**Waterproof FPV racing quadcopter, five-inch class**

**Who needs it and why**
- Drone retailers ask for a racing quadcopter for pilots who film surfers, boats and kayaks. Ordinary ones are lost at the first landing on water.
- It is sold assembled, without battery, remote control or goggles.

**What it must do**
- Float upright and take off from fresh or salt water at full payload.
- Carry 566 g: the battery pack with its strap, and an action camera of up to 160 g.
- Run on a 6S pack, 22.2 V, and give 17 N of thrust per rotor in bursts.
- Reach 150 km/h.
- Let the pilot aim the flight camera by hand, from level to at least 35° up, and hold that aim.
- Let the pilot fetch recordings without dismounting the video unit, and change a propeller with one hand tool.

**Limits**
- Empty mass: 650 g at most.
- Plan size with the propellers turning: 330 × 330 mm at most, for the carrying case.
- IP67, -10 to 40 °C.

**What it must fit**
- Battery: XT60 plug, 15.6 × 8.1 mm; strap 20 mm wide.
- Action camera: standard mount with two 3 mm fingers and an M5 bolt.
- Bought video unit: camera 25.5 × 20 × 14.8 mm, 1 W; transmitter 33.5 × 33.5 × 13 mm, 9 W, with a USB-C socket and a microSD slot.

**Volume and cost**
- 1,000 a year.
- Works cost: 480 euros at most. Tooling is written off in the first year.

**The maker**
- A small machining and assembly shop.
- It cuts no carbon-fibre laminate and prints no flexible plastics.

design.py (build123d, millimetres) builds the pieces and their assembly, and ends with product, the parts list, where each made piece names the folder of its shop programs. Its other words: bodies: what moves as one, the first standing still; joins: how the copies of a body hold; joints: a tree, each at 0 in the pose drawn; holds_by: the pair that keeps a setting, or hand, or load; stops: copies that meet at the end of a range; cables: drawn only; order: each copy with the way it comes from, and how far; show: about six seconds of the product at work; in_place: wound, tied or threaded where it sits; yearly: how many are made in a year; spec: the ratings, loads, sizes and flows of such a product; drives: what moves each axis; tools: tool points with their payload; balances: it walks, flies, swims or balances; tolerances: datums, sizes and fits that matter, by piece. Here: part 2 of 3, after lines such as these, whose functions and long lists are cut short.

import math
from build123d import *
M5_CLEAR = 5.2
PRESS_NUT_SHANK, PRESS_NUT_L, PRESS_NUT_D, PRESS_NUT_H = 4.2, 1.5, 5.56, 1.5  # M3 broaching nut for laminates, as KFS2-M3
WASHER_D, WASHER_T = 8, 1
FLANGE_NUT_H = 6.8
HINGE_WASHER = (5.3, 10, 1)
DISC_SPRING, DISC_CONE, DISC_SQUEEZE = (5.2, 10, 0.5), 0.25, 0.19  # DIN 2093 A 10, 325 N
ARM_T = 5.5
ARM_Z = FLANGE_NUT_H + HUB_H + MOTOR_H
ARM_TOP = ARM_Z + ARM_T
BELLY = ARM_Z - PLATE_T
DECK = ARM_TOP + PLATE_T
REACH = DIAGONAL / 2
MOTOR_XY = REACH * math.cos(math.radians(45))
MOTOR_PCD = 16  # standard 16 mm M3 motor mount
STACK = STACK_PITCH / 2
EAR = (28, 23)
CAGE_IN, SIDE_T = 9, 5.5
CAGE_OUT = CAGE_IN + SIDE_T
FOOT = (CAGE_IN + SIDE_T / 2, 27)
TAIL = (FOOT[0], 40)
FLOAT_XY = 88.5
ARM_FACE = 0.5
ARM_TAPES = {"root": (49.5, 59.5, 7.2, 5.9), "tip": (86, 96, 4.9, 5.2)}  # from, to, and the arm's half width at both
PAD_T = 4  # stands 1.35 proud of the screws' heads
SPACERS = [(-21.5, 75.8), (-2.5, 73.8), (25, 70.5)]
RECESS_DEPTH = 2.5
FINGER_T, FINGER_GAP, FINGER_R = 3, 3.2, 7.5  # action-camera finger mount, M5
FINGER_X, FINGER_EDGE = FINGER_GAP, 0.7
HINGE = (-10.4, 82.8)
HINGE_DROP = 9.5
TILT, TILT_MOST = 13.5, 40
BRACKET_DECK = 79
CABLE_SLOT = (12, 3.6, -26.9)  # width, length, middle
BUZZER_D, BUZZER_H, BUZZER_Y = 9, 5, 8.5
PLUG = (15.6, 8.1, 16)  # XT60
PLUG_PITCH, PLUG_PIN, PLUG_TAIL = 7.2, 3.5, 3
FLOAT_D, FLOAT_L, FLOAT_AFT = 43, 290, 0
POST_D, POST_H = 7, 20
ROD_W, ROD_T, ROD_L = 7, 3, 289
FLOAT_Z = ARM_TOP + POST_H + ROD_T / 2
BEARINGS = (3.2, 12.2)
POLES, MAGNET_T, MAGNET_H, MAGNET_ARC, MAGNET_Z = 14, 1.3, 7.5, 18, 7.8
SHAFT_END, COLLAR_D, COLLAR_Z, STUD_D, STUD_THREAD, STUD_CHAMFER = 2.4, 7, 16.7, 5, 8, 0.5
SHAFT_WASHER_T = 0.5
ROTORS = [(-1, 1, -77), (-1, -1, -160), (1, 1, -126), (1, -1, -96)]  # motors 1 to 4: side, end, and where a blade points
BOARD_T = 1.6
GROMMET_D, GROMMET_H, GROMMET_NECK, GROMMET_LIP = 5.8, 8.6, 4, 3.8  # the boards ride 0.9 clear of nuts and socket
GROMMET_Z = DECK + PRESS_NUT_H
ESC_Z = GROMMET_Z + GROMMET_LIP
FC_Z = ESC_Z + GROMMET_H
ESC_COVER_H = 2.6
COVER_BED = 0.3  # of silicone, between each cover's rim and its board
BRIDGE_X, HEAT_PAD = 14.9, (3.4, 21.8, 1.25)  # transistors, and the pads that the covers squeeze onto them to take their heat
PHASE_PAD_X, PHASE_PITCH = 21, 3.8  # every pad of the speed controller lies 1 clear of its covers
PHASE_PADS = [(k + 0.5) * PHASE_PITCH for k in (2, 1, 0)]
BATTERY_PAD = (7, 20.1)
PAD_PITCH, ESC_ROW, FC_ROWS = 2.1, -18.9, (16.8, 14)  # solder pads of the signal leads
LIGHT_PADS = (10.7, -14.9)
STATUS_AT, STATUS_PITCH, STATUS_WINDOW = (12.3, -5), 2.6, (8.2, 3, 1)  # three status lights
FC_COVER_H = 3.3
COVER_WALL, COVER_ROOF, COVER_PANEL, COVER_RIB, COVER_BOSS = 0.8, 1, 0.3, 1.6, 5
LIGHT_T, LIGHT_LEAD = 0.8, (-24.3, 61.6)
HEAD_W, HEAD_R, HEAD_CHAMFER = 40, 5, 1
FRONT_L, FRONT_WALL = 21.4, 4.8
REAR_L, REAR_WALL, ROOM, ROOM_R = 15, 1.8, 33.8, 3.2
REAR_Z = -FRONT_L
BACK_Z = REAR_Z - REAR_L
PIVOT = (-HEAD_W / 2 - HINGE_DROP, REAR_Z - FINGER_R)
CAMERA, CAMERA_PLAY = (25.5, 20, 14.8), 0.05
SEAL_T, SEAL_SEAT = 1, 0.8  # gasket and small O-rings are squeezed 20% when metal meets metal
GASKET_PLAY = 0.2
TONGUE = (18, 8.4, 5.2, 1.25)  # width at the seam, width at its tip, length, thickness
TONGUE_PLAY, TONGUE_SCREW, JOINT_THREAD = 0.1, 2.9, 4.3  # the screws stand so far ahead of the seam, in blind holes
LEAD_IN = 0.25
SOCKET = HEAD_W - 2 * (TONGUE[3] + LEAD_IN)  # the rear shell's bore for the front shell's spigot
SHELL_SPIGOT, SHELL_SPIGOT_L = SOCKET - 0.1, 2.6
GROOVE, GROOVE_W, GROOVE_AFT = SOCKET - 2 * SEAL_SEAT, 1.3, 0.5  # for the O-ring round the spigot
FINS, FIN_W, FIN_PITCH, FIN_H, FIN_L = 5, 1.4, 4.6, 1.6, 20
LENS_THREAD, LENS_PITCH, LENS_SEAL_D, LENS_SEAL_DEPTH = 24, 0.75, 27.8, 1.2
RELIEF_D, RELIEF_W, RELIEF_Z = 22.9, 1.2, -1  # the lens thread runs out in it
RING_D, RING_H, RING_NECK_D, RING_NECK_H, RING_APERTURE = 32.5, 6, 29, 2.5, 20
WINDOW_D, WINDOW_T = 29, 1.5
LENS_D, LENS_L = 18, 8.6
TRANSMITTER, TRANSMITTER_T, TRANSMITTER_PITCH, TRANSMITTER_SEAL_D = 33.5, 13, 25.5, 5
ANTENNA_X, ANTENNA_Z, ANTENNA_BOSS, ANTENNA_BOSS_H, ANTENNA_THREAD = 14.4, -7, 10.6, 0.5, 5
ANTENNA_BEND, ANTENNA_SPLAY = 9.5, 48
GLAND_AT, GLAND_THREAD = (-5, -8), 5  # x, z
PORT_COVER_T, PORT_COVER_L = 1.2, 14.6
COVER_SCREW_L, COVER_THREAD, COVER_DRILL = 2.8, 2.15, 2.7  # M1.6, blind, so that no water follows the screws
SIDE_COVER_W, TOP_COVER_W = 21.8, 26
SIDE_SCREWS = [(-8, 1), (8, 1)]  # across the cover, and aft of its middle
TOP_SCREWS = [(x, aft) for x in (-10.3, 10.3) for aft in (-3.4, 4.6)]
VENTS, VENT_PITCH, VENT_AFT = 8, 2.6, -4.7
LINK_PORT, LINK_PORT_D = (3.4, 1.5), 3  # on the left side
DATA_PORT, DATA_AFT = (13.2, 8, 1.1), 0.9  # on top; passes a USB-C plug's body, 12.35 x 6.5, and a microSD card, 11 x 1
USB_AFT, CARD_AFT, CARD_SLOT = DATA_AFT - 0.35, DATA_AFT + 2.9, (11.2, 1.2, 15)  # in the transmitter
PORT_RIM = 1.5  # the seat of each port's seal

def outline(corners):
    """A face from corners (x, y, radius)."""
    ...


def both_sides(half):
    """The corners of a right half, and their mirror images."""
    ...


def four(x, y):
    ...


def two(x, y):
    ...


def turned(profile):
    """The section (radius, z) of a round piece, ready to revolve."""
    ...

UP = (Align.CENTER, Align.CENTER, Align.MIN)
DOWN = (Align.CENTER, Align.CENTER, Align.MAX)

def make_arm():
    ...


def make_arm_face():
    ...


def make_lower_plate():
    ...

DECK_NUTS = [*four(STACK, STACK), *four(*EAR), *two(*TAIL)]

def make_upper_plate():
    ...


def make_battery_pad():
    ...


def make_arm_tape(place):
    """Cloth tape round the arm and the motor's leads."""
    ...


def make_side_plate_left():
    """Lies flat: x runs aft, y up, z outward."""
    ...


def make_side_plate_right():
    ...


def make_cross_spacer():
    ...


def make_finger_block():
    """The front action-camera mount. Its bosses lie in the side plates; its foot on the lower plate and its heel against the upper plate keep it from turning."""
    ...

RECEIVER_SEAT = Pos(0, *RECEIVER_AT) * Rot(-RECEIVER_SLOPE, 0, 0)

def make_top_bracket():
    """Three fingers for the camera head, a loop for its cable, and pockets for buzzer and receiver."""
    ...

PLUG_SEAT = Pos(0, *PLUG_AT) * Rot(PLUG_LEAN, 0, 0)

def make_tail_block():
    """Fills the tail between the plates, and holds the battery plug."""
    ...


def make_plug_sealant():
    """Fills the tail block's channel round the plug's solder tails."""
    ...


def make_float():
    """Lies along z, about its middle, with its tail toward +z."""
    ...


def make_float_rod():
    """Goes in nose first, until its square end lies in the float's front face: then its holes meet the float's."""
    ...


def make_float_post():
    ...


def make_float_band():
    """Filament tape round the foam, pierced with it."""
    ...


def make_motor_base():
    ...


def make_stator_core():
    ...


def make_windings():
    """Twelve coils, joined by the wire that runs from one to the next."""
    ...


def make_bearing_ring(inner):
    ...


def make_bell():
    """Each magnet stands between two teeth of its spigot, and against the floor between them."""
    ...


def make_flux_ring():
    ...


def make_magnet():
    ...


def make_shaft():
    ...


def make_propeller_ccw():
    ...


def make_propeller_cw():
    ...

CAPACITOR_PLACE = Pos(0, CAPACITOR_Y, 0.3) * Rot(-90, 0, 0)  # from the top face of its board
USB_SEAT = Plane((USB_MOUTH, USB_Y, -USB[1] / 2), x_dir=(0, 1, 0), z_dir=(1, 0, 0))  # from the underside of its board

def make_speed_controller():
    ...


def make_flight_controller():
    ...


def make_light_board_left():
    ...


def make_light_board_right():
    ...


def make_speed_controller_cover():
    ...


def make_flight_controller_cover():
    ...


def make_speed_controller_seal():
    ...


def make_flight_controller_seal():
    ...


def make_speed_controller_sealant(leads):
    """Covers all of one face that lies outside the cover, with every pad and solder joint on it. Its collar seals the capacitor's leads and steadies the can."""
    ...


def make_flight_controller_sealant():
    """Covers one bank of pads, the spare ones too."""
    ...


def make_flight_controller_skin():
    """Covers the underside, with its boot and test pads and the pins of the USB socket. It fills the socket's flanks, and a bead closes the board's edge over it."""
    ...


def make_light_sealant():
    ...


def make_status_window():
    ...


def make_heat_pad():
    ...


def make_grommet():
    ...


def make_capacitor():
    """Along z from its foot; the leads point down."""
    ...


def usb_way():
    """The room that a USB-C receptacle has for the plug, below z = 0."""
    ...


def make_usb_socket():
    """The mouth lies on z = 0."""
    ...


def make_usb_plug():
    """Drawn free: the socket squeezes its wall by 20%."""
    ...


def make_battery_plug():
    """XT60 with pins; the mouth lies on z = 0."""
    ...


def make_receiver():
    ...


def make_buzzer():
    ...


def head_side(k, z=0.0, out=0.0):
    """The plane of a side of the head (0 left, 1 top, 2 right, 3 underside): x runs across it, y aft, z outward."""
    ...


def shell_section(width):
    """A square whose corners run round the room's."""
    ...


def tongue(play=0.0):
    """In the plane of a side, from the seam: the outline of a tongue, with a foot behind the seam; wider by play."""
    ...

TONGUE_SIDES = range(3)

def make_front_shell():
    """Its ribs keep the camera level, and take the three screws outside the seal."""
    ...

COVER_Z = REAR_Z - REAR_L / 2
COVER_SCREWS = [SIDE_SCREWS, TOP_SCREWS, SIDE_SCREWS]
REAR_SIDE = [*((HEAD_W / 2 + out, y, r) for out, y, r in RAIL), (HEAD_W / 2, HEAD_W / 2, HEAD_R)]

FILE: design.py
def make_rear_shell():
    """Three tongues lie flush in the front shell."""
    with BuildPart() as shell:
        extrude(Plane.XY.offset(REAR_Z) * outline(both_sides([*((x, -y, r) for x, y, r in reversed(REAR_SIDE)), *REAR_SIDE])), amount=-REAR_L)
        with BuildSketch(Plane.XY.offset(BACK_Z)):
            with GridLocations(FIN_PITCH, 0, FINS, 1):
                SlotOverall(FIN_L, FIN_W, rotation=90)
        extrude(amount=-FIN_H)
        for x in (-FINGER_X, FINGER_X):
            with BuildSketch(Plane.YZ.offset(x)):
                with Locations(PIVOT):
                    Circle(FINGER_R)
                    Rectangle(HINGE_DROP, 2 * FINGER_R, align=(Align.MIN, Align.CENTER))
                    Circle(M5_CLEAR / 2, mode=Mode.SUBTRACT)
            extrude(amount=FINGER_T / 2, both=True)
        for k in TONGUE_SIDES:
            with BuildSketch(head_side(k, REAR_Z)):
                add(tongue())
                with Locations((0, -TONGUE_SCREW)):
                    Circle(2.2 / 2, mode=Mode.SUBTRACT)
            extrude(amount=-TONGUE[3])
        extrude(Plane.XY.offset(REAR_Z) * shell_section(ROOM), amount=REAR_WALL - REAR_L, mode=Mode.SUBTRACT)
        extrude(Plane.XY.offset(REAR_Z) * shell_section(SOCKET), amount=-SHELL_SPIGOT_L - 0.1, mode=Mode.SUBTRACT)
        extrude(Plane.XY.offset(REAR_Z) * shell_section(SOCKET + 2 * LEAD_IN), amount=-LEAD_IN, taper=45, mode=Mode.SUBTRACT)
        with Locations((0, 0, REAR_Z)), GridLocations(TRANSMITTER_PITCH, TRANSMITTER_PITCH, 2, 2):
            Hole(2.2 / 2)
        with Locations((0, 0, BACK_Z + REAR_WALL)), GridLocations(TRANSMITTER_PITCH, TRANSMITTER_PITCH, 2, 2):
            Cylinder(TRANSMITTER_SEAL_D / 2, SEAL_SEAT, align=DOWN, mode=Mode.SUBTRACT)
        for k, screws in enumerate(COVER_SCREWS):
            with Locations(head_side(k, COVER_Z)), Locations(*screws):
                Cylinder(1.6 / 2, COVER_THREAD, align=DOWN, mode=Mode.SUBTRACT)
                Cylinder(1.25 / 2, COVER_DRILL, align=DOWN, mode=Mode.SUBTRACT)
        for rim, depth in ((0, (HEAD_W - ROOM) / 2), (PORT_RIM, SEAL_SEAT)):
            with Locations(head_side(0, COVER_Z)), Locations(LINK_PORT):
                Cylinder(LINK_PORT_D / 2 + rim, depth, align=DOWN, mode=Mode.SUBTRACT)
            with BuildSketch(head_side(1, COVER_Z)), Locations((0, DATA_AFT)):
                add(data_port(rim))
            extrude(amount=-depth, mode=Mode.SUBTRACT)
    return shell.part


def data_port(rim):
    """The way to the transmitter's USB socket and card slot, wider by rim all round."""
    width, length, radius = DATA_PORT
    return outline(both_sides([(width / 2 + rim, s * (length / 2 + rim), radius + rim) for s in (-1, 1)]))


def make_shell_o_ring():
    """As it lies round the spigot."""
    path = shell_section(GROOVE + SEAL_SEAT).outer_wire()
    with BuildPart() as ring:
        with BuildSketch(Plane(path @ 0, z_dir=path % 0)):
            Circle(SEAL_T / 2)
        sweep(path=path)
    return ring.part


def port_plate(width, screws, vents=False):
    with BuildPart() as plate:
        with BuildSketch():
            RectangleRounded(width, PORT_COVER_L, 1)
            with Locations(*screws):
                Circle(1.8 / 2, mode=Mode.SUBTRACT)
            if vents:
                with Locations((0, VENT_AFT)), GridLocations(VENT_PITCH, 0, VENTS, 1):
                    SlotOverall(3, 1.2, rotation=90, mode=Mode.SUBTRACT)
        extrude(amount=PORT_COVER_T)
    return plate.part


def make_side_cover():
    """The shell's wall is closed behind its slots."""
    return port_plate(SIDE_COVER_W, SIDE_SCREWS, vents=True)


def make_top_cover():
    return port_plate(TOP_COVER_W, TOP_SCREWS)


def make_top_gasket():
    with BuildPart() as gasket:
        with BuildSketch():
            add(data_port(PORT_RIM - GASKET_PLAY))
            add(data_port(0.1), mode=Mode.SUBTRACT)
        extrude(amount=SEAL_T)
    return gasket.part


RING_SPIGOT = FRONT_WALL - 0.2
WINDOW_Z = RING_H - WINDOW_T - 0.2


def make_lens_ring():
    """Its rim is knurled. Its neck meets the shell before the thread runs out."""
    r, thread, seat = RING_D / 2, LENS_THREAD / 2, WINDOW_D / 2 + 0.1
    with BuildPart() as ring:
        revolve(turned([(RING_APERTURE / 2, -RING_SPIGOT), (thread - 0.5, -RING_SPIGOT), (thread, 0.5 - RING_SPIGOT), (thread, RELIEF_Z - RELIEF_W),
                        (RELIEF_D / 2, RELIEF_Z - RELIEF_W), (RELIEF_D / 2, RELIEF_Z), (thread, RELIEF_Z), (thread, 0), (RING_NECK_D / 2, 0), (RING_NECK_D / 2, RING_NECK_H),
                        (r - 0.3, RING_NECK_H), (r, RING_NECK_H + 0.3), (r, RING_H - 0.4), (r - 0.4, RING_H), (seat, RING_H), (seat, WINDOW_Z), (seat - 2, WINDOW_Z), (RING_APERTURE / 2, WINDOW_Z - 2.6)]), Axis.Z)
    return ring.part


def make_window():
    with BuildPart() as glass:
        Cylinder(WINDOW_D / 2, WINDOW_T, align=UP)
    return glass.part


def make_camera():
    with BuildPart() as camera:
        with BuildSketch():
            RectangleRounded(*CAMERA[:2], 3)
        extrude(amount=-CAMERA[2])
        revolve(turned([(0, 0), (RING_APERTURE / 2 - 0.1, 0), (RING_APERTURE / 2 - 0.1, 4), (LENS_D / 2, 4.9), (LENS_D / 2, LENS_L - 0.8), (6, LENS_L - 0.8), (3, LENS_L), (0, LENS_L)]), Axis.Z)
    return camera.part


CAMERA_PAD = (16, 12, 3)  # squeezed to 2


def make_camera_pad():
    with BuildPart() as pad:
        with BuildSketch():
            RectangleRounded(*CAMERA_PAD[:2], 2)
        extrude(amount=CAMERA_PAD[2])
    return pad.part


def make_transmitter():
    with BuildPart() as unit:
        with BuildSketch():
            RectangleRounded(TRANSMITTER, TRANSMITTER, ROOM_R)
        extrude(amount=TRANSMITTER_T)
        chamfer(unit.edges().group_by(Axis.Z)[0], 0.5)
        with GridLocations(TRANSMITTER_PITCH, TRANSMITTER_PITCH, 2, 2):
            Cylinder(2 / 2, 5.5, align=UP, mode=Mode.SUBTRACT)
        with Locations(head_side(1, COVER_Z - BACK_Z - REAR_WALL, (TRANSMITTER - HEAD_W) / 2)):
            with Locations((0, USB_AFT)):
                add(usb_way(), mode=Mode.SUBTRACT)
            with Locations((0, CARD_AFT)):
                Box(*CARD_SLOT, align=DOWN, mode=Mode.SUBTRACT)
    return unit.part


def make_antenna():
    """A gland, a stem that is bent toward +x, and a fluted cap."""
    with BuildPart() as cap:
        revolve(turned([(0, -1), (1.65, -1), (1.65, 14), (3.6, 14, 0.5), (4.2, 16), (7.9, 16.6, 3.2), (8, 21), (7.8, 21.1), (8, 21.3), (7.4, 33.2, 2.6), (0, 33.8)]), Axis.Z)
        with Locations((0, 0, 26.4)), PolarLocations(8.4, 4, 45):
            Cylinder(1, 7.5, mode=Mode.SUBTRACT)
    with BuildPart() as antenna:
        with BuildSketch():
            RegularPolygon(9.5 / 2, 6, major_radius=False)
        extrude(amount=2.4)
        Cylinder(ANTENNA_THREAD / 2, 4, align=DOWN)
        add(Pos(0, 0, 2.4) * Rot(0, ANTENNA_BEND, 0) * cap.part)
    return antenna.part


def make_cable_gland():
    with BuildPart() as gland:
        with BuildSketch():
            RegularPolygon(6.5 / 2, 6, major_radius=False)
        extrude(amount=1.8)
        Cylinder(GLAND_THREAD / 2, 3.5, align=DOWN)
        Cylinder(1.4, 10, mode=Mode.SUBTRACT)
    return gland.part


# ---- Standard parts
def make_screw(d, length, head_d, head_h, key, domed=True):
    top = [(head_d / 2, 0.15 * head_h), (0.42 * head_d, 0.85 * head_h, 0.4 * head_h), (0.22 * head_d, head_h)] if domed else [(head_d / 2, head_h - 0.15), (head_d / 2 - 0.15, head_h)]
    with BuildPart() as screw:
        revolve(turned([(0, -length), (0.38 * d, -length), (d / 2, 0.12 * d - length), (d / 2, 0), (head_d / 2, 0), *top, (0, head_h)]), Axis.Z)
        with BuildSketch(Plane.XY.offset(head_h)):
            RegularPolygon(key / 2, 6, major_radius=False)
        extrude(amount=-0.65 * head_h, mode=Mode.SUBTRACT)
    return screw.part


def make_button_screw(length):
    return make_screw(3, length, 5.7, 1.65, 2)


def make_press_nut():
    """Its knurl cuts into the laminate, and is drawn at the size of its hole."""
    with BuildPart() as nut:
        revolve(turned([(1.5, -PRESS_NUT_L), (PRESS_NUT_SHANK / 2, -PRESS_NUT_L), (PRESS_NUT_SHANK / 2, 0), (PRESS_NUT_D / 2, 0), (PRESS_NUT_D / 2, PRESS_NUT_H), (1.5, PRESS_NUT_H)]), Axis.Z)
    return nut.part


def make_cup_washer():
    with BuildPart() as washer:
        revolve(turned([(1.6, 0), (WASHER_D / 2, 0), (WASHER_D / 2, 0.6), (3.3, 1.8), (2.95, 1.8), (2.95, WASHER_T), (1.6, WASHER_T)]), Axis.Z)
    return washer.part


def make_lock_nut(d, flats, hexagon, height, flange=0.0):
    with BuildPart() as nut:
        with BuildSketch():
            RegularPolygon(flats / 2, 6, major_radius=False)
        extrude(amount=hexagon)
        revolve(turned([(0, hexagon), (0.47 * flats, hexagon), (0.47 * flats, height, 0.6), (0, height)]), Axis.Z)
        if flange:
            revolve(turned([(0, 0), (flange / 2, 0), (flange / 2, 1), (flats / 2 - 0.2, 2), (0, 2)]), Axis.Z)
        Cylinder(d / 2, height, align=UP, mode=Mode.SUBTRACT)
    return nut.part


def make_washer(bore, d, thickness):
    with BuildPart() as washer:
        Cylinder(d / 2, thickness, align=UP)
        Cylinder(bore / 2, thickness, align=UP, mode=Mode.SUBTRACT)
    return washer.part


def make_disc_spring():
    """Drawn free, on its outer rim."""
    bore, d, t = DISC_SPRING
    with BuildPart() as spring:
        revolve(turned([(d / 2, 0), (d / 2, t), (bore / 2, DISC_CONE + t), (bore / 2, DISC_CONE)]), Axis.Z)
    return spring.part


def make_o_ring(bore, cord):
    with BuildPart() as ring:
        Torus((bore + cord) / 2, cord / 2)
    return ring.part


# ---- Places
FLIP = Rot(180, 0, 0)
HEADINGS = [math.degrees(math.atan2(sy, sx)) for sx, sy, _ in ROTORS]
ARMS = [Pos(0, 0, ARM_Z) * Rot(0, 0, a) if sx == sy else Pos(0, 0, ARM_TOP) * Rot(0, 0, a) * FLIP for a, (sx, sy, _) in zip(HEADINGS, ROTORS)]
MOTORS = [Pos(sx * MOTOR_XY, sy * MOTOR_XY, ARM_Z) * FLIP for sx, sy, _ in ROTORS]
PROPELLERS = [Pos(sx * MOTOR_XY, sy * MOTOR_XY, FLANGE_NUT_H) * Rot(0, 0, a) for sx, sy, a in ROTORS]
POSTS = [(sx * FLOAT_XY, sy * FLOAT_XY) for sx, sy, _ in ROTORS]
HEAD = Pos(0, *HINGE) * Rot(90 - TILT, 0, 0) * Pos(0, -PIVOT[0], -PIVOT[1])
FC_TOP = FC_Z + BOARD_T
NUT_X = CAGE_IN + HINGE_WASHER[2] + 2 * (DISC_SPRING[2] + DISC_CONE - DISC_SQUEEZE)
ESC_SIDES = [Pos(0, 0, ESC_Z + BOARD_T), Pos(0, 0, ESC_Z) * Rot(0, 180, 0)]
USB_PLACE = Pos(0, 0, FC_Z) * USB_SEAT.location
ANTENNAS = [HEAD * Plane((s * ANTENNA_X, HEAD_W / 2 + ANTENNA_BOSS_H, ANTENNA_Z), x_dir=(0, 0, -1), z_dir=(0, 1, 0)).location * Rot(0, 0, -s * ANTENNA_SPLAY) for s in (-1, 1)]
GLAND = HEAD * Plane((GLAND_AT[0], -HEAD_W / 2, GLAND_AT[1]), x_dir=(1, 0, 0), z_dir=(0, -1, 0)).location


def outward(side, x, y=0.0, z=0.0):
    """At x from the middle, on the left (1) or right (-1) side, with z pointing outward."""
    return Plane((side * x, y, z), x_dir=(0, side, 0), z_dir=(side, 0, 0)).location


def on_head(k, out):
    return HEAD * head_side(k, COVER_Z, out).location


if __name__ == "__main__":
    arm, base, core, windings, bell, flux_ring, magnet, shaft = make_arm(), make_motor_base(), make_stator_core(), make_windings(), make_bell(), make_flux_ring(), make_magnet(), make_shaft()
    outer_ring, inner_ring, ccw, cw = make_bearing_ring(False), make_bearing_ring(True), make_propeller_ccw(), make_propeller_cw()
    m3 = {length: make_button_screw(length) for length in (9, 12, 14, 30, 35)}
    press_nut, cup_washer, flange_nut, stack_nut = make_press_nut(), make_cup_washer(), make_lock_nut(5, 8, 4.8, FLANGE_NUT_H, 11.8), make_lock_nut(3, 5.5, 2.4, 4)
    shaft_ring, shaft_washer, shaft_screw = make_o_ring(4, 1), make_washer(2.7, 6, SHAFT_WASHER_T), make_screw(2.5, 4, 4.7, 1.4, 1.5)
    joint_screw, unit_screw, cover_screw = make_screw(2, 5, 3.8, 2, 1.5, False), make_screw(2, 6, 3.8, 2, 1.5, False), make_screw(1.6, COVER_SCREW_L, 3.2, 0.7, 0.9, False)
    foam, rod, post, band, root_tape, tip_tape = make_float(), make_float_rod(), make_float_post(), make_float_band(), make_arm_tape("root"), make_arm_tape("tip")
    spacer, grommet, esc_cover, side_cover, antenna = make_cross_spacer(), make_grommet(), make_speed_controller_cover(), make_side_cover(), make_antenna()
    esc_seal, fc_sealant, light_sealant = make_speed_controller_seal(), make_flight_controller_sealant(), make_light_sealant()
    arm_face, hinge_washer, disc_spring = make_arm_face(), make_washer(*HINGE_WASHER), make_disc_spring()
    heat_pad, unit_ring, squeeze = make_heat_pad(), make_o_ring(3, SEAL_T), (SEAL_SEAT - SEAL_T) / 2
    assembly = Compound(children=[
        Pos(0, 0, ARM_TOP) * make_upper_plate(),  # Upper plate
        Pos(0, 0, BELLY) * make_lower_plate(),  # Lower plate
        *[place * Pos(0, 0, ARM_FACE) * arm for place in ARMS],  # Arm
        *[place * Pos(0, 0, z) * arm_face for place in ARMS for z in (0, ARM_T - ARM_FACE)],  # Arm face
        *[Pos(x, y, DECK) * press_nut for x, y in DECK_NUTS],  # Press nut
        *[Pos(x, y, ARM_Z) * FLIP * press_nut for x, y in POSTS],  # Float nut
        *[Pos(x, y, BELLY) * FLIP * cup_washer for x, y in four(STACK, STACK) + four(*EAR)],  # Cup washer
        *[Pos(x, y, BELLY - WASHER_T) * FLIP * m3[35] for x, y in four(STACK, STACK)],  # Stack screw
        *[Pos(x, y, BELLY - WASHER_T) * FLIP * m3[14] for x, y in four(*EAR)],  # Arm screw
        *[Pos(x, y, BELLY) * FLIP * m3[14] for x, y in two(*TAIL) + two(*FOOT)],  # Tail screw
        *[Pos(x, -y, BELLY) * FLIP * m3[12] for x, y in two(*FOOT)],  # Nose screw
        Pos(0, 0, BELLY - PAD_T) * make_battery_pad(),  # Battery pad
        Pos() * make_tail_block(),  # Tail block
        PLUG_SEAT * make_battery_plug(),  # Battery plug
        PLUG_SEAT * make_plug_sealant(),  # Plug sealant
        outward(1, CAGE_IN) * make_side_plate_left(),  # Side plate left
        outward(-1, CAGE_IN) * make_side_plate_right(),  # Side plate right
        *[outward(1, -CAGE_IN, y, z) * spacer for y, z in SPACERS],  # Cross spacer
        *[outward(s, CAGE_OUT - RECESS_DEPTH * (k == 0), y, z) * m3[9] for s in (1, -1) for k, (y, z) in enumerate(SPACERS)],  # Cage screw
        Pos() * make_finger_block(),  # Finger block
        Pos() * make_top_bracket(),  # Top bracket
        outward(1, CAGE_OUT) * make_light_board_left(),  # Light board left
        outward(-1, CAGE_OUT) * make_light_board_right(),  # Light board right
        *[outward(s, CAGE_OUT + LIGHT_T, *LIGHT_LEAD) * light_sealant for s in (1, -1)],  # Light board sealant
        RECEIVER_SEAT * make_receiver(),  # Receiver
        Pos(0, BUZZER_Y, BRACKET_DECK) * make_buzzer(),  # Buzzer
        *[Pos(x, y, GROMMET_Z + k * GROMMET_H) * grommet for k in (0, 1) for x, y in four(STACK, STACK)],  # Grommet
        Pos(0, 0, ESC_Z) * make_speed_controller(),  # Speed controller
        *[place * esc_seal for place in ESC_SIDES],  # Speed controller seal
        *[place * Pos(0, 0, COVER_BED) * esc_cover for place in ESC_SIDES],  # Speed controller cover
        *[place * Pos(x, y, COVER_BED + ESC_COVER_H - COVER_ROOF) * heat_pad for place in ESC_SIDES for x, y in two(BRIDGE_X, 0)],  # Thermal pad
        ESC_SIDES[0] * CAPACITOR_PLACE * make_capacitor(),  # Capacitor
        ESC_SIDES[0] * make_speed_controller_sealant(True),  # Speed controller sealant
        ESC_SIDES[1] * make_speed_controller_sealant(False),  # Speed controller skin
        Pos(0, 0, FC_Z) * make_flight_controller(),  # Flight controller
        Pos(0, 0, FC_TOP) * make_flight_controller_seal(),  # Flight controller seal
        Pos(0, 0, FC_TOP + COVER_BED) * make_flight_controller_cover(),  # Flight controller cover
        Pos(*STATUS_AT, FC_TOP + COVER_BED + FC_COVER_H - COVER_PANEL - STATUS_WINDOW[2]) * make_status_window(),  # Status window
        *[Pos(0, 0, FC_TOP) * Rot(0, 0, a) * fc_sealant for a in (0, 180)],  # Flight controller sealant
        Pos(0, 0, FC_Z) * make_flight_controller_skin(),  # Flight controller skin
        USB_PLACE * make_usb_socket(),  # USB socket
        USB_PLACE * make_usb_plug(),  # USB sealing plug
        *[Pos(x, y, GROMMET_Z + 2 * GROMMET_H) * stack_nut for x, y in four(STACK, STACK)],  # Stack nut
        *[place * base for place in MOTORS],  # Motor base
        *[place * core for place in MOTORS],  # Motor stator
        *[place * windings for place in MOTORS],  # Motor windings
        *[place * Pos(0, 0, z) * outer_ring for place in MOTORS for z in BEARINGS],  # Bearing outer ring
        *[place * Pos(0, 0, z) * inner_ring for place in MOTORS for z in BEARINGS],  # Bearing inner ring
        *[place * shaft for place in MOTORS],  # Motor shaft
        *[place * bell for place in MOTORS],  # Motor bell
        *[place * flux_ring for place in MOTORS],  # Rotor flux ring
        *[place * Rot(0, 0, k * 360 / POLES) * magnet for place in MOTORS for k in range(POLES)],  # Rotor magnet
        *[place * Pos(0, 0, (SHAFT_END + BEARINGS[0]) / 2) * shaft_ring for place in MOTORS],  # Shaft O-ring
        *[place * Pos(0, 0, SHAFT_END) * FLIP * shaft_washer for place in MOTORS],  # Shaft washer
        *[place * Pos(0, 0, SHAFT_END - SHAFT_WASHER_T) * FLIP * shaft_screw for place in MOTORS],  # Shaft screw
        *[place * Rot(0, 0, 90 * k) * Pos(MOTOR_PCD / 2, 0, -ARM_T) * FLIP * m3[9] for place in MOTORS for k in range(4)],  # Motor screw
        *[Pos(0, 0, ARM_Z) * Rot(0, 0, a) * root_tape for a in HEADINGS],  # Root tape
        *[Pos(0, 0, ARM_Z) * Rot(0, 0, a) * tip_tape for a in HEADINGS],  # Tip tape
        *[PROPELLERS[k] * ccw for k in (0, 3)],  # Propeller CCW
        *[PROPELLERS[k] * cw for k in (1, 2)],  # Propeller CW
        *[place * FLIP * flange_nut for place in PROPELLERS],  # Propeller nut
        *[Pos(x, y, ARM_TOP) * post for x, y in POSTS],  # Float post
        *[Pos(x, FLOAT_AFT, FLOAT_Z) * Rot(-90, 0, 0) * foam for x in (-FLOAT_XY, FLOAT_XY)],  # Float
        *[Pos(x, 0, ARM_TOP + POST_H) * rod for x in (-FLOAT_XY, FLOAT_XY)],  # Float rod
        *[Pos(x, y, FLOAT_Z) * band for x, y in POSTS],  # Float band
        *[Pos(x, y, ARM_TOP + POST_H + ROD_T) * m3[30] for x, y in POSTS],  # Float screw
        HEAD * make_front_shell(),  # Front shell
        HEAD * make_rear_shell(),  # Rear shell
        HEAD * Pos(0, 0, REAR_Z - GROOVE_AFT - GROOVE_W / 2) * make_shell_o_ring(),  # Shell O-ring
        *[HEAD * head_side(k, REAR_Z + TONGUE_SCREW).location * joint_screw for k in TONGUE_SIDES],  # Shell screw
        HEAD * make_lens_ring(),  # Lens ring
        HEAD * Pos(0, 0, -LENS_SEAL_DEPTH / 2) * make_o_ring(LENS_THREAD, 1.5),  # Lens O-ring
        HEAD * Pos(0, 0, WINDOW_Z) * make_window(),  # Window
        HEAD * Pos(0, 0, -FRONT_WALL) * make_camera(),  # Camera
        HEAD * Pos(0, 0, BACK_Z + REAR_WALL + TRANSMITTER_T - 0.5) * make_camera_pad(),  # Camera pad
        HEAD * Pos(0, 0, BACK_Z + REAR_WALL) * make_transmitter(),  # Video transmitter
        *[HEAD * Pos(x, y, BACK_Z + REAR_WALL - SEAL_SEAT / 2) * unit_ring for x, y in four(TRANSMITTER_PITCH / 2, TRANSMITTER_PITCH / 2)],  # Transmitter O-ring
        *[HEAD * Pos(x, y, BACK_Z) * FLIP * unit_screw for x, y in four(TRANSMITTER_PITCH / 2, TRANSMITTER_PITCH / 2)],  # Transmitter screw
        on_head(0, -SEAL_SEAT / 2) * Pos(*LINK_PORT) * make_o_ring(4, SEAL_T),  # Port O-ring
        *[on_head(k, 0) * side_cover for k in (0, 2)],  # Side cover
        on_head(1, squeeze - SEAL_SEAT) * Pos(0, DATA_AFT) * make_top_gasket(),  # Top gasket
        on_head(1, 0) * make_top_cover(),  # Top cover
        *[on_head(k, PORT_COVER_T) * Pos(*at) * cover_screw for k in (0, 2, 1) for at in COVER_SCREWS[k]],  # Cover screw
        *[place * antenna for place in ANTENNAS],  # Video antenna
        GLAND * make_cable_gland(),  # Cable gland
        *[outward(s, CAGE_IN, *HINGE) * hinge_washer for s in (1, -1)],  # Hinge washer
        *[place * Pos(0, 0, -DISC_SQUEEZE) * disc_spring for place in (outward(-1, CAGE_IN + HINGE_WASHER[2], *HINGE), outward(-1, NUT_X, *HINGE) * FLIP)],  # Hinge spring
        outward(1, CAGE_IN + HINGE_WASHER[2], *HINGE) * make_screw(5, 35, 9.5, 2.75, 3),  # Hinge bolt
        outward(-1, NUT_X, *HINGE) * flange_nut,  # Hinge nut
    ])


# ---- The product
def copies(name, count, first=1):
    return [f"{name}-{k}" for k in range(first, first + count)]


def spot(place, x=0.0, y=0.0, z=0.0):
    return [round(v, 3) for v in (place * Pos(x, y, z)).position]


def way(place, x, y, z):
    return [round(v, 4) for v in ((place * Pos(x, y, z)).position - place.position).normalized()]


def thread(d, pitch, start, end, male=False):
    return {"male": male, "d": d, "pitch": pitch, "from": list(start), "to": list(end)}


def made(folder, material, finish, **more):
    return {"folder": folder, "material": material, "finish": finish, **more}


def bought(name, material, finish, grams, **more):
    return {"bought": name, "material": material, "finish": finish, "grams": grams, **more}


def screw(name):
    return {"bought": name, "material": "stainless steel 316", "finish": "blackened steel"}


def silicone(use, grams):
    return bought(f"neutral-cure silicone for electronics, {use}", "silicone", "black rubber", grams)


def poured(*names):
    return {"put": list(names), "in_place": "poured"}


def put(names, side, travel):
    return {"put": [names] if isinstance(names, str) else names, "from": list(side), "travel": travel}


def cable(d, finish, *points):
    """Each point: a place (or a body's name and a place), and the way that the cable runs there."""
    return {"d": d, "finish": finish, "through": [[*(p[:1] if len(p) == 3 else ["frame"]), [round(v, 2) for v in p[-2]], [round(v, 3) for v in p[-1]]] for p in points]}


ABOVE, BELOW, LEFT, RIGHT, AFT, AHEAD = (0, 0, 1), (0, 0, -1), (1, 0, 0), (-1, 0, 0), (0, 1, 0), (0, -1, 0)
SIGHT, BEHIND, HEAD_UP, HEAD_DOWN = way(HEAD, 0, 0, 1), way(HEAD, 0, 0, -1), way(HEAD, 0, 1, 0), way(HEAD, 0, -1, 0)
LAMINATE = "phenolic laminate"
PRINTED = "PA12"
ALUMINIUM = "aluminium 6061-T6"
YELLOW, BLACK_METAL, BLACK_LAMINATE = "#f2c400 plastic", "black anodised", "#1e1e20 plastic"
STATOR = "wound stator for brushless outrunner motor 2307.5, 1960 KV, 12 slots, seawater-proof enamel, 25.2 V 40 A"
PROPELLER_NAMES = ["Propeller CCW-1", "Propeller CW-1", "Propeller CW-2", "Propeller CCW-2"]
M3X9 = bought("button head socket screw M3 x 9", "stainless steel 316", "blackened steel", 0.65, threads=[thread(3, 0.5, (0, 0, 0), (0, 0, -9), True)])
KNURLED_NUT = bought("knurled broaching press nut M3 for laminates, 5.56 x 3", "stainless steel 304", "blackened steel", 0.29, threads=[thread(3, 0.5, (0, 0, PRESS_NUT_H), (0, 0, -PRESS_NUT_L))])
NUMBERS = range(1, 5)


def rotor_copies(n):
    return [*(f"{name}-{n}" for name in ("Motor shaft", "Motor bell", "Rotor flux ring", "Shaft O-ring", "Shaft washer", "Shaft screw", "Propeller nut")), PROPELLER_NAMES[n - 1],
            *copies("Bearing inner ring", 2, 2 * n - 1), *magnets(n)]


def magnets(n):
    return copies("Rotor magnet", POLES, POLES * (n - 1) + 1)


def motor_joins(n):
    return [[f"Motor stator-{n}", f"Motor base-{n}", "glue"], [f"Motor shaft-{n}", f"Motor bell-{n}", "press"], [f"Rotor flux ring-{n}", f"Motor bell-{n}", "glue"],
            *([m, f"Rotor flux ring-{n}", "glue"] for m in magnets(n)), *([f"Bearing outer ring-{k}", f"Motor base-{n}", "press"] for k in (2 * n - 1, 2 * n)),
            [f"Bearing inner ring-{2 * n - 1}", f"Motor shaft-{n}", "press"],  # a close sliding fit: the ring's own balls hold it against the O-ring
            *([face, f"Arm-{n}", "glue"] for face in copies("Arm face", 2, 2 * n - 1)),
            [f"Float nut-{n}", f"Arm-{n}", "press"], [f"Root tape-{n}", f"Arm-{n}", "glue"], [f"Tip tape-{n}", f"Arm-{n}", "glue"], [f"Float band-{n}", f"Float-{(n + 1) // 2}", "glue"]]

# Screws that shake, and what they go into. Stack, hinge and propellers have lock nuts, so all four studs have right-hand threads. The top cover's screws stay dry, for the card
LOCKED = [*zip(copies("Shaft screw", 4), copies("Motor shaft", 4)), *((name, f"Motor base-{k // 4 + 1}") for k, name in enumerate(copies("Motor screw", 16))),
          *zip(copies("Arm screw", 4) + copies("Tail screw", 2), copies("Press nut", 6, 5)), *zip(copies("Float screw", 4), copies("Float nut", 4)),
          *zip(copies("Tail screw", 2, 3) + copies("Nose screw", 2), ["Side plate right-1", "Side plate left-1"] * 2), *zip(copies("Cage screw", 6), copies("Cross spacer", 3) * 2),
          *((name, "Front shell-1") for name in copies("Shell screw", 3) + copies("Video antenna", 2) + ["Cable gland-1"]),
          *((name, "Video transmitter-1") for name in copies("Transmitter screw", 4)), *((name, "Rear shell-1") for name in copies("Cover screw", 4))]


def arm_steps(n):
    """The faces are bonded with epoxy in a press, on pins through the screws' holes."""
    return [{"group": f"arm {n}", "steps": [{"put": [f"Arm-{n}"]}, *(put(f"Arm face-{2 * n - 1 + k}", way(ARMS[n - 1], 0, 0, side), 5) for k, side in enumerate((-1, 1)))]}, put(f"@arm {n}", BELOW, 10)]


def motor_steps(n):
    """The rotor is balanced with putty once its magnets have set."""
    return [{"group": f"rotor {n}", "steps": [{"put": [f"Motor bell-{n}"]}, put(f"Motor shaft-{n}", ABOVE, 25), put(f"Rotor flux ring-{n}", ABOVE, 20), put(magnets(n), ABOVE, 15)]},
            {"group": f"motor {n}", "steps": [
                {"put": [f"Motor base-{n}"]},
                put([f"Bearing outer ring-{2 * n - 1}", f"Bearing inner ring-{2 * n - 1}"], ABOVE, 10), put([f"Bearing outer ring-{2 * n}", f"Bearing inner ring-{2 * n}"], BELOW, 8),
                put([f"Motor stator-{n}", f"Motor windings-{n}"], BELOW, 15), put(f"@rotor {n}", BELOW, 20),
                put(f"Shaft O-ring-{n}", ABOVE, 6), put(f"Shaft washer-{n}", ABOVE, 6), put(f"Shaft screw-{n}", ABOVE, 10)]},
            put(f"@motor {n}", BELOW, 20)]


def float_steps(n):
    """Posts and screws go into the float on the bench, so that the screws' tips find the arms' holes in plain sight."""
    return [{"group": f"float {n}", "steps": [{"put": [f"Float-{n}"]}, put(f"Float rod-{n}", AHEAD, 300), {"put": copies("Float band", 2, 2 * n - 1), "in_place": "wound"},
                                              put(copies("Float post", 2, 2 * n - 1), BELOW, 22), put(copies("Float screw", 2, 2 * n - 1), ABOVE, 55)]}, put(f"@float {n}", ABOVE, 30)]


# The ways of one motor's three leads from the root tape to the pads: they hang clear of the window's edges, of the plates and of each other
PHASE_WAYS = [[(32.9, 30.1, 33), (26.6, 29.4, 32.6), (23, 28.8, 35), (21.6, 27.7, 40), (22.2, 23.9, 44.5), (25.2, 16, 47.3), (24.7, 8.7, 49.3)],
              [(31.6, 31.4, 31.9), (25.8, 30.3, 31.4), (21.7, 29, 33.9), (19.8, 27.7, 39.1), (20.3, 23.4, 44.7), (24, 16.5, 48.9), (24.2, 12, 49.8)],
              [(30.6, 32.9, 32), (25.7, 31.8, 32.2), (22.8, 30.8, 34.6), (21.2, 29.4, 40.3), (21.4, 24.4, 46.7), (21.3, 18.8, 49.4), (21.2, 14.3, 49.8)]]
PHASE_ASIDE = 0.7  # the tape holds them beside the window's tip


def phase_leads(sx, sy):
    """Three leads from the windings along the arm's underside, up through its window, to the pads."""
    def arm(u, v, z):
        return (sx * (u - v) / math.sqrt(2), sy * (u + v) / math.sqrt(2), z)
    under, pad_z = ARM_Z - 0.85, ESC_Z + BOARD_T + 0.8
    for k, v in enumerate((-1.7, 0, 1.7)):
        tape, pad = arm(ARM_TAPES["root"][0] + 0.5, v - PHASE_ASIDE, under), (sx * PHASE_PAD_X, sy * PHASE_PADS[2 - k], pad_z)
        free = [tape, *((sx * x, sy * y, z) for x, y, z in PHASE_WAYS[k]), pad]
        yield cable(1.6, "black rubber", (arm(REACH - 9.6, v, ARM_Z - 5.9), arm(-1, 0, 1.1)), (arm(REACH - 18, v, under), arm(-1, 0, 0)), (tape, arm(-1, 0, 0)),
                    *((at, (Vector(after) - Vector(before)).normalized()) for before, at, after in zip(free, free[1:], free[2:])), (pad, (-0.4 * sx * (2 - k) / 2, -sy, -0.05)))


TRANSMITTER_FACE = BACK_Z + REAR_WALL + TRANSMITTER_T


# The video lead's middle. Its bight ahead of the boards holds 10 mm, of which the head takes 7 as it tilts up; its loop over the cover holds 45 more
VIDEO_LEAD = [(2.1, -14, 57), (2.6, -14.2, 61.4), (4.2, -10.4, 64), (5.6, -5, 63.8), (4.6, 0.2, 63.8), (0, 2.8, 63.8), (-4.6, 0.2, 63.8), (-5.6, -5, 63.8), (-5.6, -11, 63.8), (-5.6, -17, 63.4),
              (-5.6, -22.6, 62), (-4.8, -27.6, 61.6), (-1, -29.6, 62.8), (2.4, -28.4, 65.6), (2.6, -27.1, 69.8),
              (1.8, CABLE_SLOT[2], 74), (0.6, CABLE_SLOT[2], 78.5), (-1.2, CABLE_SLOT[2], 83), (-3, CABLE_SLOT[2] + 0.5, 88)]


def spare_turn(place, r, rise, angles, *body):
    """A lead's points at these angles round the place's z axis, climbing by rise."""
    turn = math.radians(angles[-1] - angles[0])
    return [(*body, spot(place * Rot(0, 0, a), r, 0, rise * k / (len(angles) - 1)), way(place * Rot(0, 0, a), 0, r * turn, rise)) for k, a in enumerate(angles)]


def head_turn(x, y, z, r, rise, hand):
    """A spare turn in the head, begun and ended running aft at x, and the way on to the transmitter. It lets the shells part while the lead is plugged in."""
    angles = range(0, 361, 90) if hand > 0 else range(180, -181, -90)
    return [*spare_turn(HEAD * Plane((x - hand * r, y, z), x_dir=(1, 0, 0), z_dir=(0, 1, 0)).location, r, rise, angles, "head"), ("head", spot(HEAD, x, y + rise, TRANSMITTER_FACE), BEHIND)]


def video_core(k, colour):
    """One of four twisted cores: from its pad, up through the bracket's loop and the gland, to the transmitter."""
    def twist(n):
        return 0.68 * math.cos(math.radians(90 * (k + n))), 0.68 * math.sin(math.radians(90 * (k + n)))
    points, across = [(((k - 0.5) * PAD_PITCH, -FC_ROWS[1], FC_TOP + 0.4), (0.25 * (1.5 - k), -0.2, 1))], Vector(LEFT)
    for n, (before, at, after) in enumerate(zip(VIDEO_LEAD, VIDEO_LEAD[1:], VIDEO_LEAD[2:])):
        along = (Vector(after) - Vector(before)).normalized()
        across = (across - along * across.dot(along)).normalized()
        place = Plane(at, x_dir=across, z_dir=along).location
        points.append((spot(place, *twist(n)), way(place, *twist(n + 1), 3.3)))
    u, v = twist(len(VIDEO_LEAD) - 2)
    return cable(0.9, colour, *points, *(("head", spot(GLAND, u, -v, z), HEAD_UP) for z in (2.5, -3.5)), *head_turn(GLAND_AT[0] + u, -11.8 - v, -14.5, 4.2 + u, -2.8, 1))


# Rails, and what hangs on them:
#   battery, 22.2 V (25.2 V full), limited to 100 A, which empties it in 50 s; 8 A in cruise: XT60 plug, two 12 AWG leads, speed controller with its 35 V capacitor
#     motors 1 to 4, 25 A each when all four pull, 40 A for one alone: one bridge of six 1.4 milliohm transistors each, three 20 AWG leads; back-EMF stands for an encoder, the bridge brakes
#     flight controller, 1 A: eight-core lead, with four throttle lines, current signal and telemetry
#   10 V, 1.5 A, from a converter on the flight controller that the pilot can switch off: video transmitter by a twisted four-core lead; camera and antennas by coaxial leads
#   5 V, 1.5 A, from a second converter: receiver (four cores, serial port 6), light boards (three cores each), buzzer (two cores, switched by a transistor)
#   3.3 V, 0.25 A, from a regulator: processor and gyroscope, on the board
#   There is no stop button and no fuse: disarming by radio, or a lost signal, cuts all four bridges. All four of their processors read the shunt and hold the sum to 100 A,
#   and each cuts its own bridge when the back-EMF shows a stalled rotor
#   Waterproof boards have no plugs. The leads of head, receiver and buzzer are soldered and sealed while the cage lies beside the stack, and their spare turns fold in as it goes on;
#   the light boards' leads are soldered from outside afterwards
#   The leads to flight controller, receiver, buzzer and light boards are each drawn as one cable, not core by core
CABLES = [
    *(lead for sx, sy, _ in ROTORS for lead in phase_leads(sx, sy)),
    *(cable(4, colour, ((s * BATTERY_PAD[0], BATTERY_PAD[1] + 0.8, ESC_Z + BOARD_T + 1), (-0.1 * s, 0.4, 1)), ((s * 4.3, 33.5, 59), (-0.12 * s, 1, 0)),
            (spot(PLUG_SEAT, s * PLUG_PITCH / 2, 0, PLUG[2] + PLUG_TAIL), way(PLUG_SEAT, 0, 0, -1))) for s, colour in ((1, "red rubber"), (-1, "black rubber"))),
    cable(1.5, "#b06a28 plastic", ((2.5 * PAD_PITCH, ESC_ROW, ESC_Z + BOARD_T + 0.6), (-0.5, -1, 0.6)), ((0, -22.8, FC_Z - 1.4), (-0.8, 0, 1)), ((-3 * PAD_PITCH, -FC_ROWS[0], FC_TOP + 0.6), (-0.4, 1, -0.1))),
    *(video_core(k, colour) for k, colour in enumerate(("white plastic", "#d8c020 plastic", "black plastic", "red plastic"))),
    *(cable(1.1, "grey plastic", ("head", spot(place, z=-4), HEAD_DOWN), *head_turn(s * ANTENNA_X, 13, -12.5, 3.7, -1.6, s)) for s, place in zip((-1, 1), ANTENNAS)),
    cable(1.1, "black plastic", ("head", spot(HEAD, 6, -CAMERA[1] / 2, -8), HEAD_DOWN), *head_turn(6, -14, -13.5, 3.7, 1.6, -1)),
    cable(1.8, "black plastic", ((2 * PAD_PITCH, FC_ROWS[0], FC_TOP + 0.6), (0.3, 1, 1)), *spare_turn(Pos(0.6, 25, 62.2), 5.8, 2.8, range(0, 361, 90)), ((0, 32.5, 73), ABOVE), ((0, 32.5, 80.7), ABOVE)),
    cable(1.2, "red plastic", ((-3 * PAD_PITCH, FC_ROWS[1], FC_TOP + 0.5), (-0.2, 0, 1)), *spare_turn(Pos(-2.6, 9.2, 62.4), 4.2, 2.6, range(180, 541, 90)),
          ((0, BUZZER_Y, 70.5), ABOVE), ((0, BUZZER_Y, BRACKET_DECK - BUZZER_H), ABOVE)),
    *(cable(1.2, "black plastic", ((s * LIGHT_PADS[0], LIGHT_PADS[1], FC_TOP + 0.5), (0, -1, 0.1)), ((s * 14.8, -20.4, 59.2), (s, -0.4, 0.3)),
            ((s * (CAGE_OUT + LIGHT_T + 0.7), *LIGHT_LEAD), (-0.3 * s, -1, 0.4))) for s in (1, -1)),
]

product = {
    "name": "Waterproof FPV racing quadcopter",
    "yearly": 1000,
    "pieces": {
        "Upper plate": made("upper_plate", LAMINATE, BLACK_LAMINATE),
        "Lower plate": made("lower_plate", LAMINATE, BLACK_LAMINATE),
        "Arm": made("arm", LAMINATE, BLACK_LAMINATE),
        "Arm face": made("arm_face", "aluminium 7075-T6", BLACK_METAL),
        "Battery pad": made("battery_pad", "rubber EPDM", "black rubber"),
        "Tail block": made("tail_block", PRINTED, YELLOW),
        "Finger block": made("finger_block", PRINTED, YELLOW),
        "Top bracket": made("top_bracket", PRINTED, YELLOW),
        "Side plate left": made("side_plate_left", ALUMINIUM, BLACK_METAL),
        "Side plate right": made("side_plate_right", ALUMINIUM, BLACK_METAL),
        "Cross spacer": made("cross_spacer", ALUMINIUM, BLACK_METAL),
        "Light board left": made("light_board_left", "FR4", "black plastic"),
        "Light board right": made("light_board_right", "FR4", "black plastic"),
        "Speed controller": made("speed_controller", "FR4", "black plastic"),
        "Flight controller": made("flight_controller", "FR4", "black plastic"),
        "Speed controller cover": made("speed_controller_cover", ALUMINIUM, "grey anodised"),
        "Flight controller cover": made("flight_controller_cover", ALUMINIUM, "grey anodised"),
        "Status window": made("status_window", "acrylic", "clear"),
        "Motor base": made("motor_base", ALUMINIUM, BLACK_METAL),
        "Motor bell": made("motor_bell", ALUMINIUM, BLACK_METAL),
        "Motor shaft": made("motor_shaft", "titanium grade 2", "stainless steel"),
        "Rotor flux ring": made("flux_ring", "mild steel S235", "#1c1c1e paint"),  # the paint is an electro-coat
        "Propeller CCW": made("propeller_ccw", "PC", "#6b6258 plastic"),
        "Propeller CW": made("propeller_cw", "PC", "#6b6258 plastic"),
        "Float": made("float", "foam", "#dcd44a plastic"),  # closed-cell polyethylene of 30 kg/m3, bought in as tube
        "Float rod": made("float_rod", LAMINATE, BLACK_LAMINATE),
        "Float post": made("float_post", "PA6", "black plastic"),
        "Front shell": made("front_shell", ALUMINIUM, BLACK_METAL, threads=[thread(LENS_THREAD, LENS_PITCH, (0, 0, -LENS_SEAL_DEPTH), (0, 0, -FRONT_WALL))]),
        "Rear shell": made("rear_shell", ALUMINIUM, BLACK_METAL),
        "Lens ring": made("lens_ring", ALUMINIUM, BLACK_METAL, threads=[thread(LENS_THREAD, LENS_PITCH, (0, 0, RELIEF_Z - RELIEF_W), (0, 0, -RING_SPIGOT), True)]),
        "Top gasket": made("top_gasket", "silicone", "black rubber"),
        "Side cover": made("side_cover", "aluminium 5052-H32", BLACK_METAL),
        "Top cover": made("top_cover", "aluminium 5052-H32", BLACK_METAL),
        "Camera pad": made("camera_pad", "foam", "black rubber"),
        "Motor stator": bought(STATOR, "silicon steel, epoxy coated", "#3c4a38 paint", 9.3),
        "Motor windings": bought(STATOR, "copper", "copper", 5),
        "Rotor magnet": bought("arc magnet N52SH 7.5 x 3.9 x 1.3, epoxy coated", "neodymium", "nickel", 0.285),
        "Bearing outer ring": {"bought": "BEARING 684", "material": "stainless steel 440C", "finish": "stainless steel"},
        "Bearing inner ring": {"bought": "BEARING 684", "material": "stainless steel 440C", "finish": "stainless steel"},
        "Shaft O-ring": {"bought": "ORING 4x1", "material": "rubber NBR", "finish": "black rubber"},
        "Shaft washer": screw("ISO7089 M2.5"),
        "Shaft screw": screw("ISO7380 M2.5x4"),
        "Press nut": KNURLED_NUT,
        "Float nut": KNURLED_NUT,
        "Cup washer": bought("cup washer M3 x 8, anodised", "aluminium", "gold", 0.14),
        "Stack screw": screw("ISO7380 M3x35"),
        "Arm screw": screw("ISO7380 M3x14"),
        "Tail screw": screw("ISO7380 M3x14"),
        "Nose screw": screw("ISO7380 M3x12"),
        "Cage screw": M3X9,
        "Motor screw": M3X9,
        "Float screw": screw("ISO7380 M3x30"),
        "Hinge bolt": screw("ISO7380 M5x35"),
        "Hinge washer": screw("ISO7089 M5"),
        "Hinge spring": bought("disc spring DIN 2093 A 10, 10 x 5.2 x 0.5", "stainless spring steel 301", "stainless steel", 0.22, flexible=True),
        "Shell screw": screw("ISO4762 M2x5"),
        "Transmitter screw": screw("ISO4762 M2x6"),
        "Cover screw": bought("wafer head socket screw M1.6 x 2.8", "stainless steel 316", "blackened steel", 0.08, threads=[thread(1.6, 0.35, (0, 0, 0), (0, 0, -COVER_SCREW_L), True)]),
        "Stack nut": screw("ISO10511 M3"),
        **{name: bought("serrated flange lock nut M5, nylon insert, DIN 6926", "stainless steel 316", "blackened steel", 2.1, threads=[thread(5, 0.8, (0, 0, 0), (0, 0, FLANGE_NUT_H))]) for name in ("Propeller nut", "Hinge nut")},
        "Grommet": bought("damping grommet M3, 5.8 x 8.6", "silicone", "#e0c400 rubber", 0.18),
        "Root tape": bought("cloth tape, 10 wide", "fabric", "#262626 fabric", 0.1),
        "Tip tape": bought("cloth tape, 10 wide, short", "fabric", "#262626 fabric", 0.1),
        "Float band": bought("filament tape, 38 wide", "PET", "#e4de7a plastic", 0.8, flexible=True),
        "Battery plug": bought("XT60 battery plug, 2 poles, 60 A lasting, 120 A peak", "PA6", "black plastic", 3.5),
        "Capacitor": bought("electrolytic capacitor 470uF 35V, low ESR, 10 x 12.5", "aluminium", "black plastic", 1.6),
        "Thermal pad": bought("thermal gap pad, 1.25 thick, 6 W/mK", "silicone", "grey rubber", 0.275),
        "Speed controller seal": silicone("a bead round the bridges", 0.04),
        "Speed controller sealant": silicone("run over the power leads' joints", 1.4),
        "Speed controller skin": silicone("spread over the power pads' backs", 0.4),
        "Flight controller seal": silicone("a bead round the processor", 0.03),
        "Flight controller sealant": silicone("run over a bank of pads", 0.3),
        "Flight controller skin": silicone("spread over the boot and test pads", 1),
        "Light board sealant": silicone("a drop over three pads", 0.04),
        "Plug sealant": bought("epoxy potting resin", "epoxy", "black plastic", 0.5),
        "USB socket": bought("USB-C receptacle, 16 pins, sealed", "stainless steel", "stainless steel", 0.7),
        "USB sealing plug": bought("USB-C sealing plug", "silicone", "black rubber", 0.15),
        "Receiver": bought("2.4 GHz radio receiver module with ceramic antenna, potted, 5 V 0.1 A", "epoxy", "#b9b4a8 plastic", 2),
        "Buzzer": bought("buzzer 9 x 5, sealed, 5 V 30 mA", "PBT", "black plastic", 0.7),
        "Window": bought("glass window 29 x 1.5, neutral grey", "glass", "#141618 glass", 2.5),
        "Lens O-ring": {"bought": "ORING 24x1.5", "material": "silicone", "finish": "black rubber"},
        "Shell O-ring": bought("O-ring 42 x 1", "silicone", "black rubber", 0.13),
        "Port O-ring": {"bought": "ORING 4x1", "material": "rubber NBR", "finish": "black rubber"},
        "Transmitter O-ring": {"bought": "ORING 3x1", "material": "silicone", "finish": "black rubber"},
        "Camera": bought("digital 4K FPV camera module, 1 W", "aluminium", "dark grey plastic", 15),
        "Video transmitter": bought("digital video transmitter module, 7.4 to 26.4 V, 9 W", "aluminium", "grey anodised", 16,
                                    threads=[thread(2, 0.4, (x, y, 0), (x, y, 5.5)) for x, y in four(TRANSMITTER_PITCH / 2, TRANSMITTER_PITCH / 2)]),
        "Video antenna": bought("5.8 GHz antenna with sealed M5 gland", "PC", "#2c2c2e plastic", 4, threads=[thread(ANTENNA_THREAD, 0.5, (0, 0, 0), (0, 0, -4), True)]),
        "Cable gland": bought("miniature cable gland M5, potted", "aluminium", BLACK_METAL, 0.3, threads=[thread(GLAND_THREAD, 0.5, (0, 0, 0), (0, 0, -3.5), True)]),
    },
    "bodies": {
        "frame": ["Upper plate-1"],
        **{f"rotor {n}": rotor_copies(n) for n in NUMBERS},
        "head": [*(f"{name}-1" for name in ("Front shell", "Rear shell", "Shell O-ring", "Lens ring", "Lens O-ring", "Window", "Camera", "Camera pad", "Video transmitter", "Port O-ring", "Top gasket", "Top cover", "Cable gland")),
                 *copies("Shell screw", 3), *copies("Transmitter screw", 4), *copies("Transmitter O-ring", 4), *copies("Side cover", 2), *copies("Cover screw", 8), *copies("Video antenna", 2)],
    },
    "joins": [
        *([nut, "Upper plate-1", "press"] for nut in copies("Press nut", len(DECK_NUTS))),
        *(join for n in NUMBERS for join in motor_joins(n)),
        ["Battery pad-1", "Lower plate-1", "glue"], ["Battery plug-1", "Tail block-1", "glue"], ["Receiver-1", "Top bracket-1", "glue"], ["Buzzer-1", "Top bracket-1", "glue"],
        ["Light board left-1", "Side plate left-1", "glue"], ["Light board right-1", "Side plate right-1", "glue"],
        *([f"Speed controller seal-{n}", other, "glue"] for n in (1, 2) for other in ("Speed controller-1", f"Speed controller cover-{n}")),
        *(["Flight controller seal-1", other, "glue"] for other in ("Flight controller-1", "Flight controller cover-1")),
        *([f"{board} {coat}-1", f"{board}-1", "glue"] for board in ("Speed controller", "Flight controller") for coat in ("sealant", "skin")), ["Flight controller sealant-2", "Flight controller-1", "glue"],
        ["Light board sealant-1", "Light board left-1", "glue"], ["Light board sealant-2", "Light board right-1", "glue"], ["Plug sealant-1", "Tail block-1", "glue"],
        ["Status window-1", "Flight controller cover-1", "glue"],
        *([pad, f"Speed controller cover-{k // 2 + 1}", "glue"] for k, pad in enumerate(copies("Thermal pad", 4))),  # they stick by their own tack
        ["Capacitor-1", "Speed controller-1", "solder"], ["USB socket-1", "Flight controller-1", "solder"], ["USB sealing plug-1", "USB socket-1", "press"],
        ["Window-1", "Lens ring-1", "glue"], ["Camera pad-1", "Camera-1", "glue"],
        *([*pair, "glue"] for pair in LOCKED),  # thread locker, which also seals the glands and which a key undoes
    ],
    "joints": [
        *({"name": f"motor {n}", "type": "hinge", "on": "frame", "moves": f"rotor {n}", "at": spot(MOTORS[n - 1]), "axis": [0, 0, -sx * sy]} for n, (sx, sy, _) in zip(NUMBERS, ROTORS)),
        {"name": "camera tilt", "type": "hinge", "on": "frame", "moves": "head", "at": [0, *HINGE], "axis": [-1, 0, 0], "range": [-TILT, TILT_MOST - TILT], "holds_by": ["Rear shell-1", "Top bracket-1"]},
    ],
    "stops": [{"joint": "camera tilt", "at": at, "between": ["Rear shell-1", "Top bracket-1"]} for at in (-TILT, TILT_MOST - TILT)],
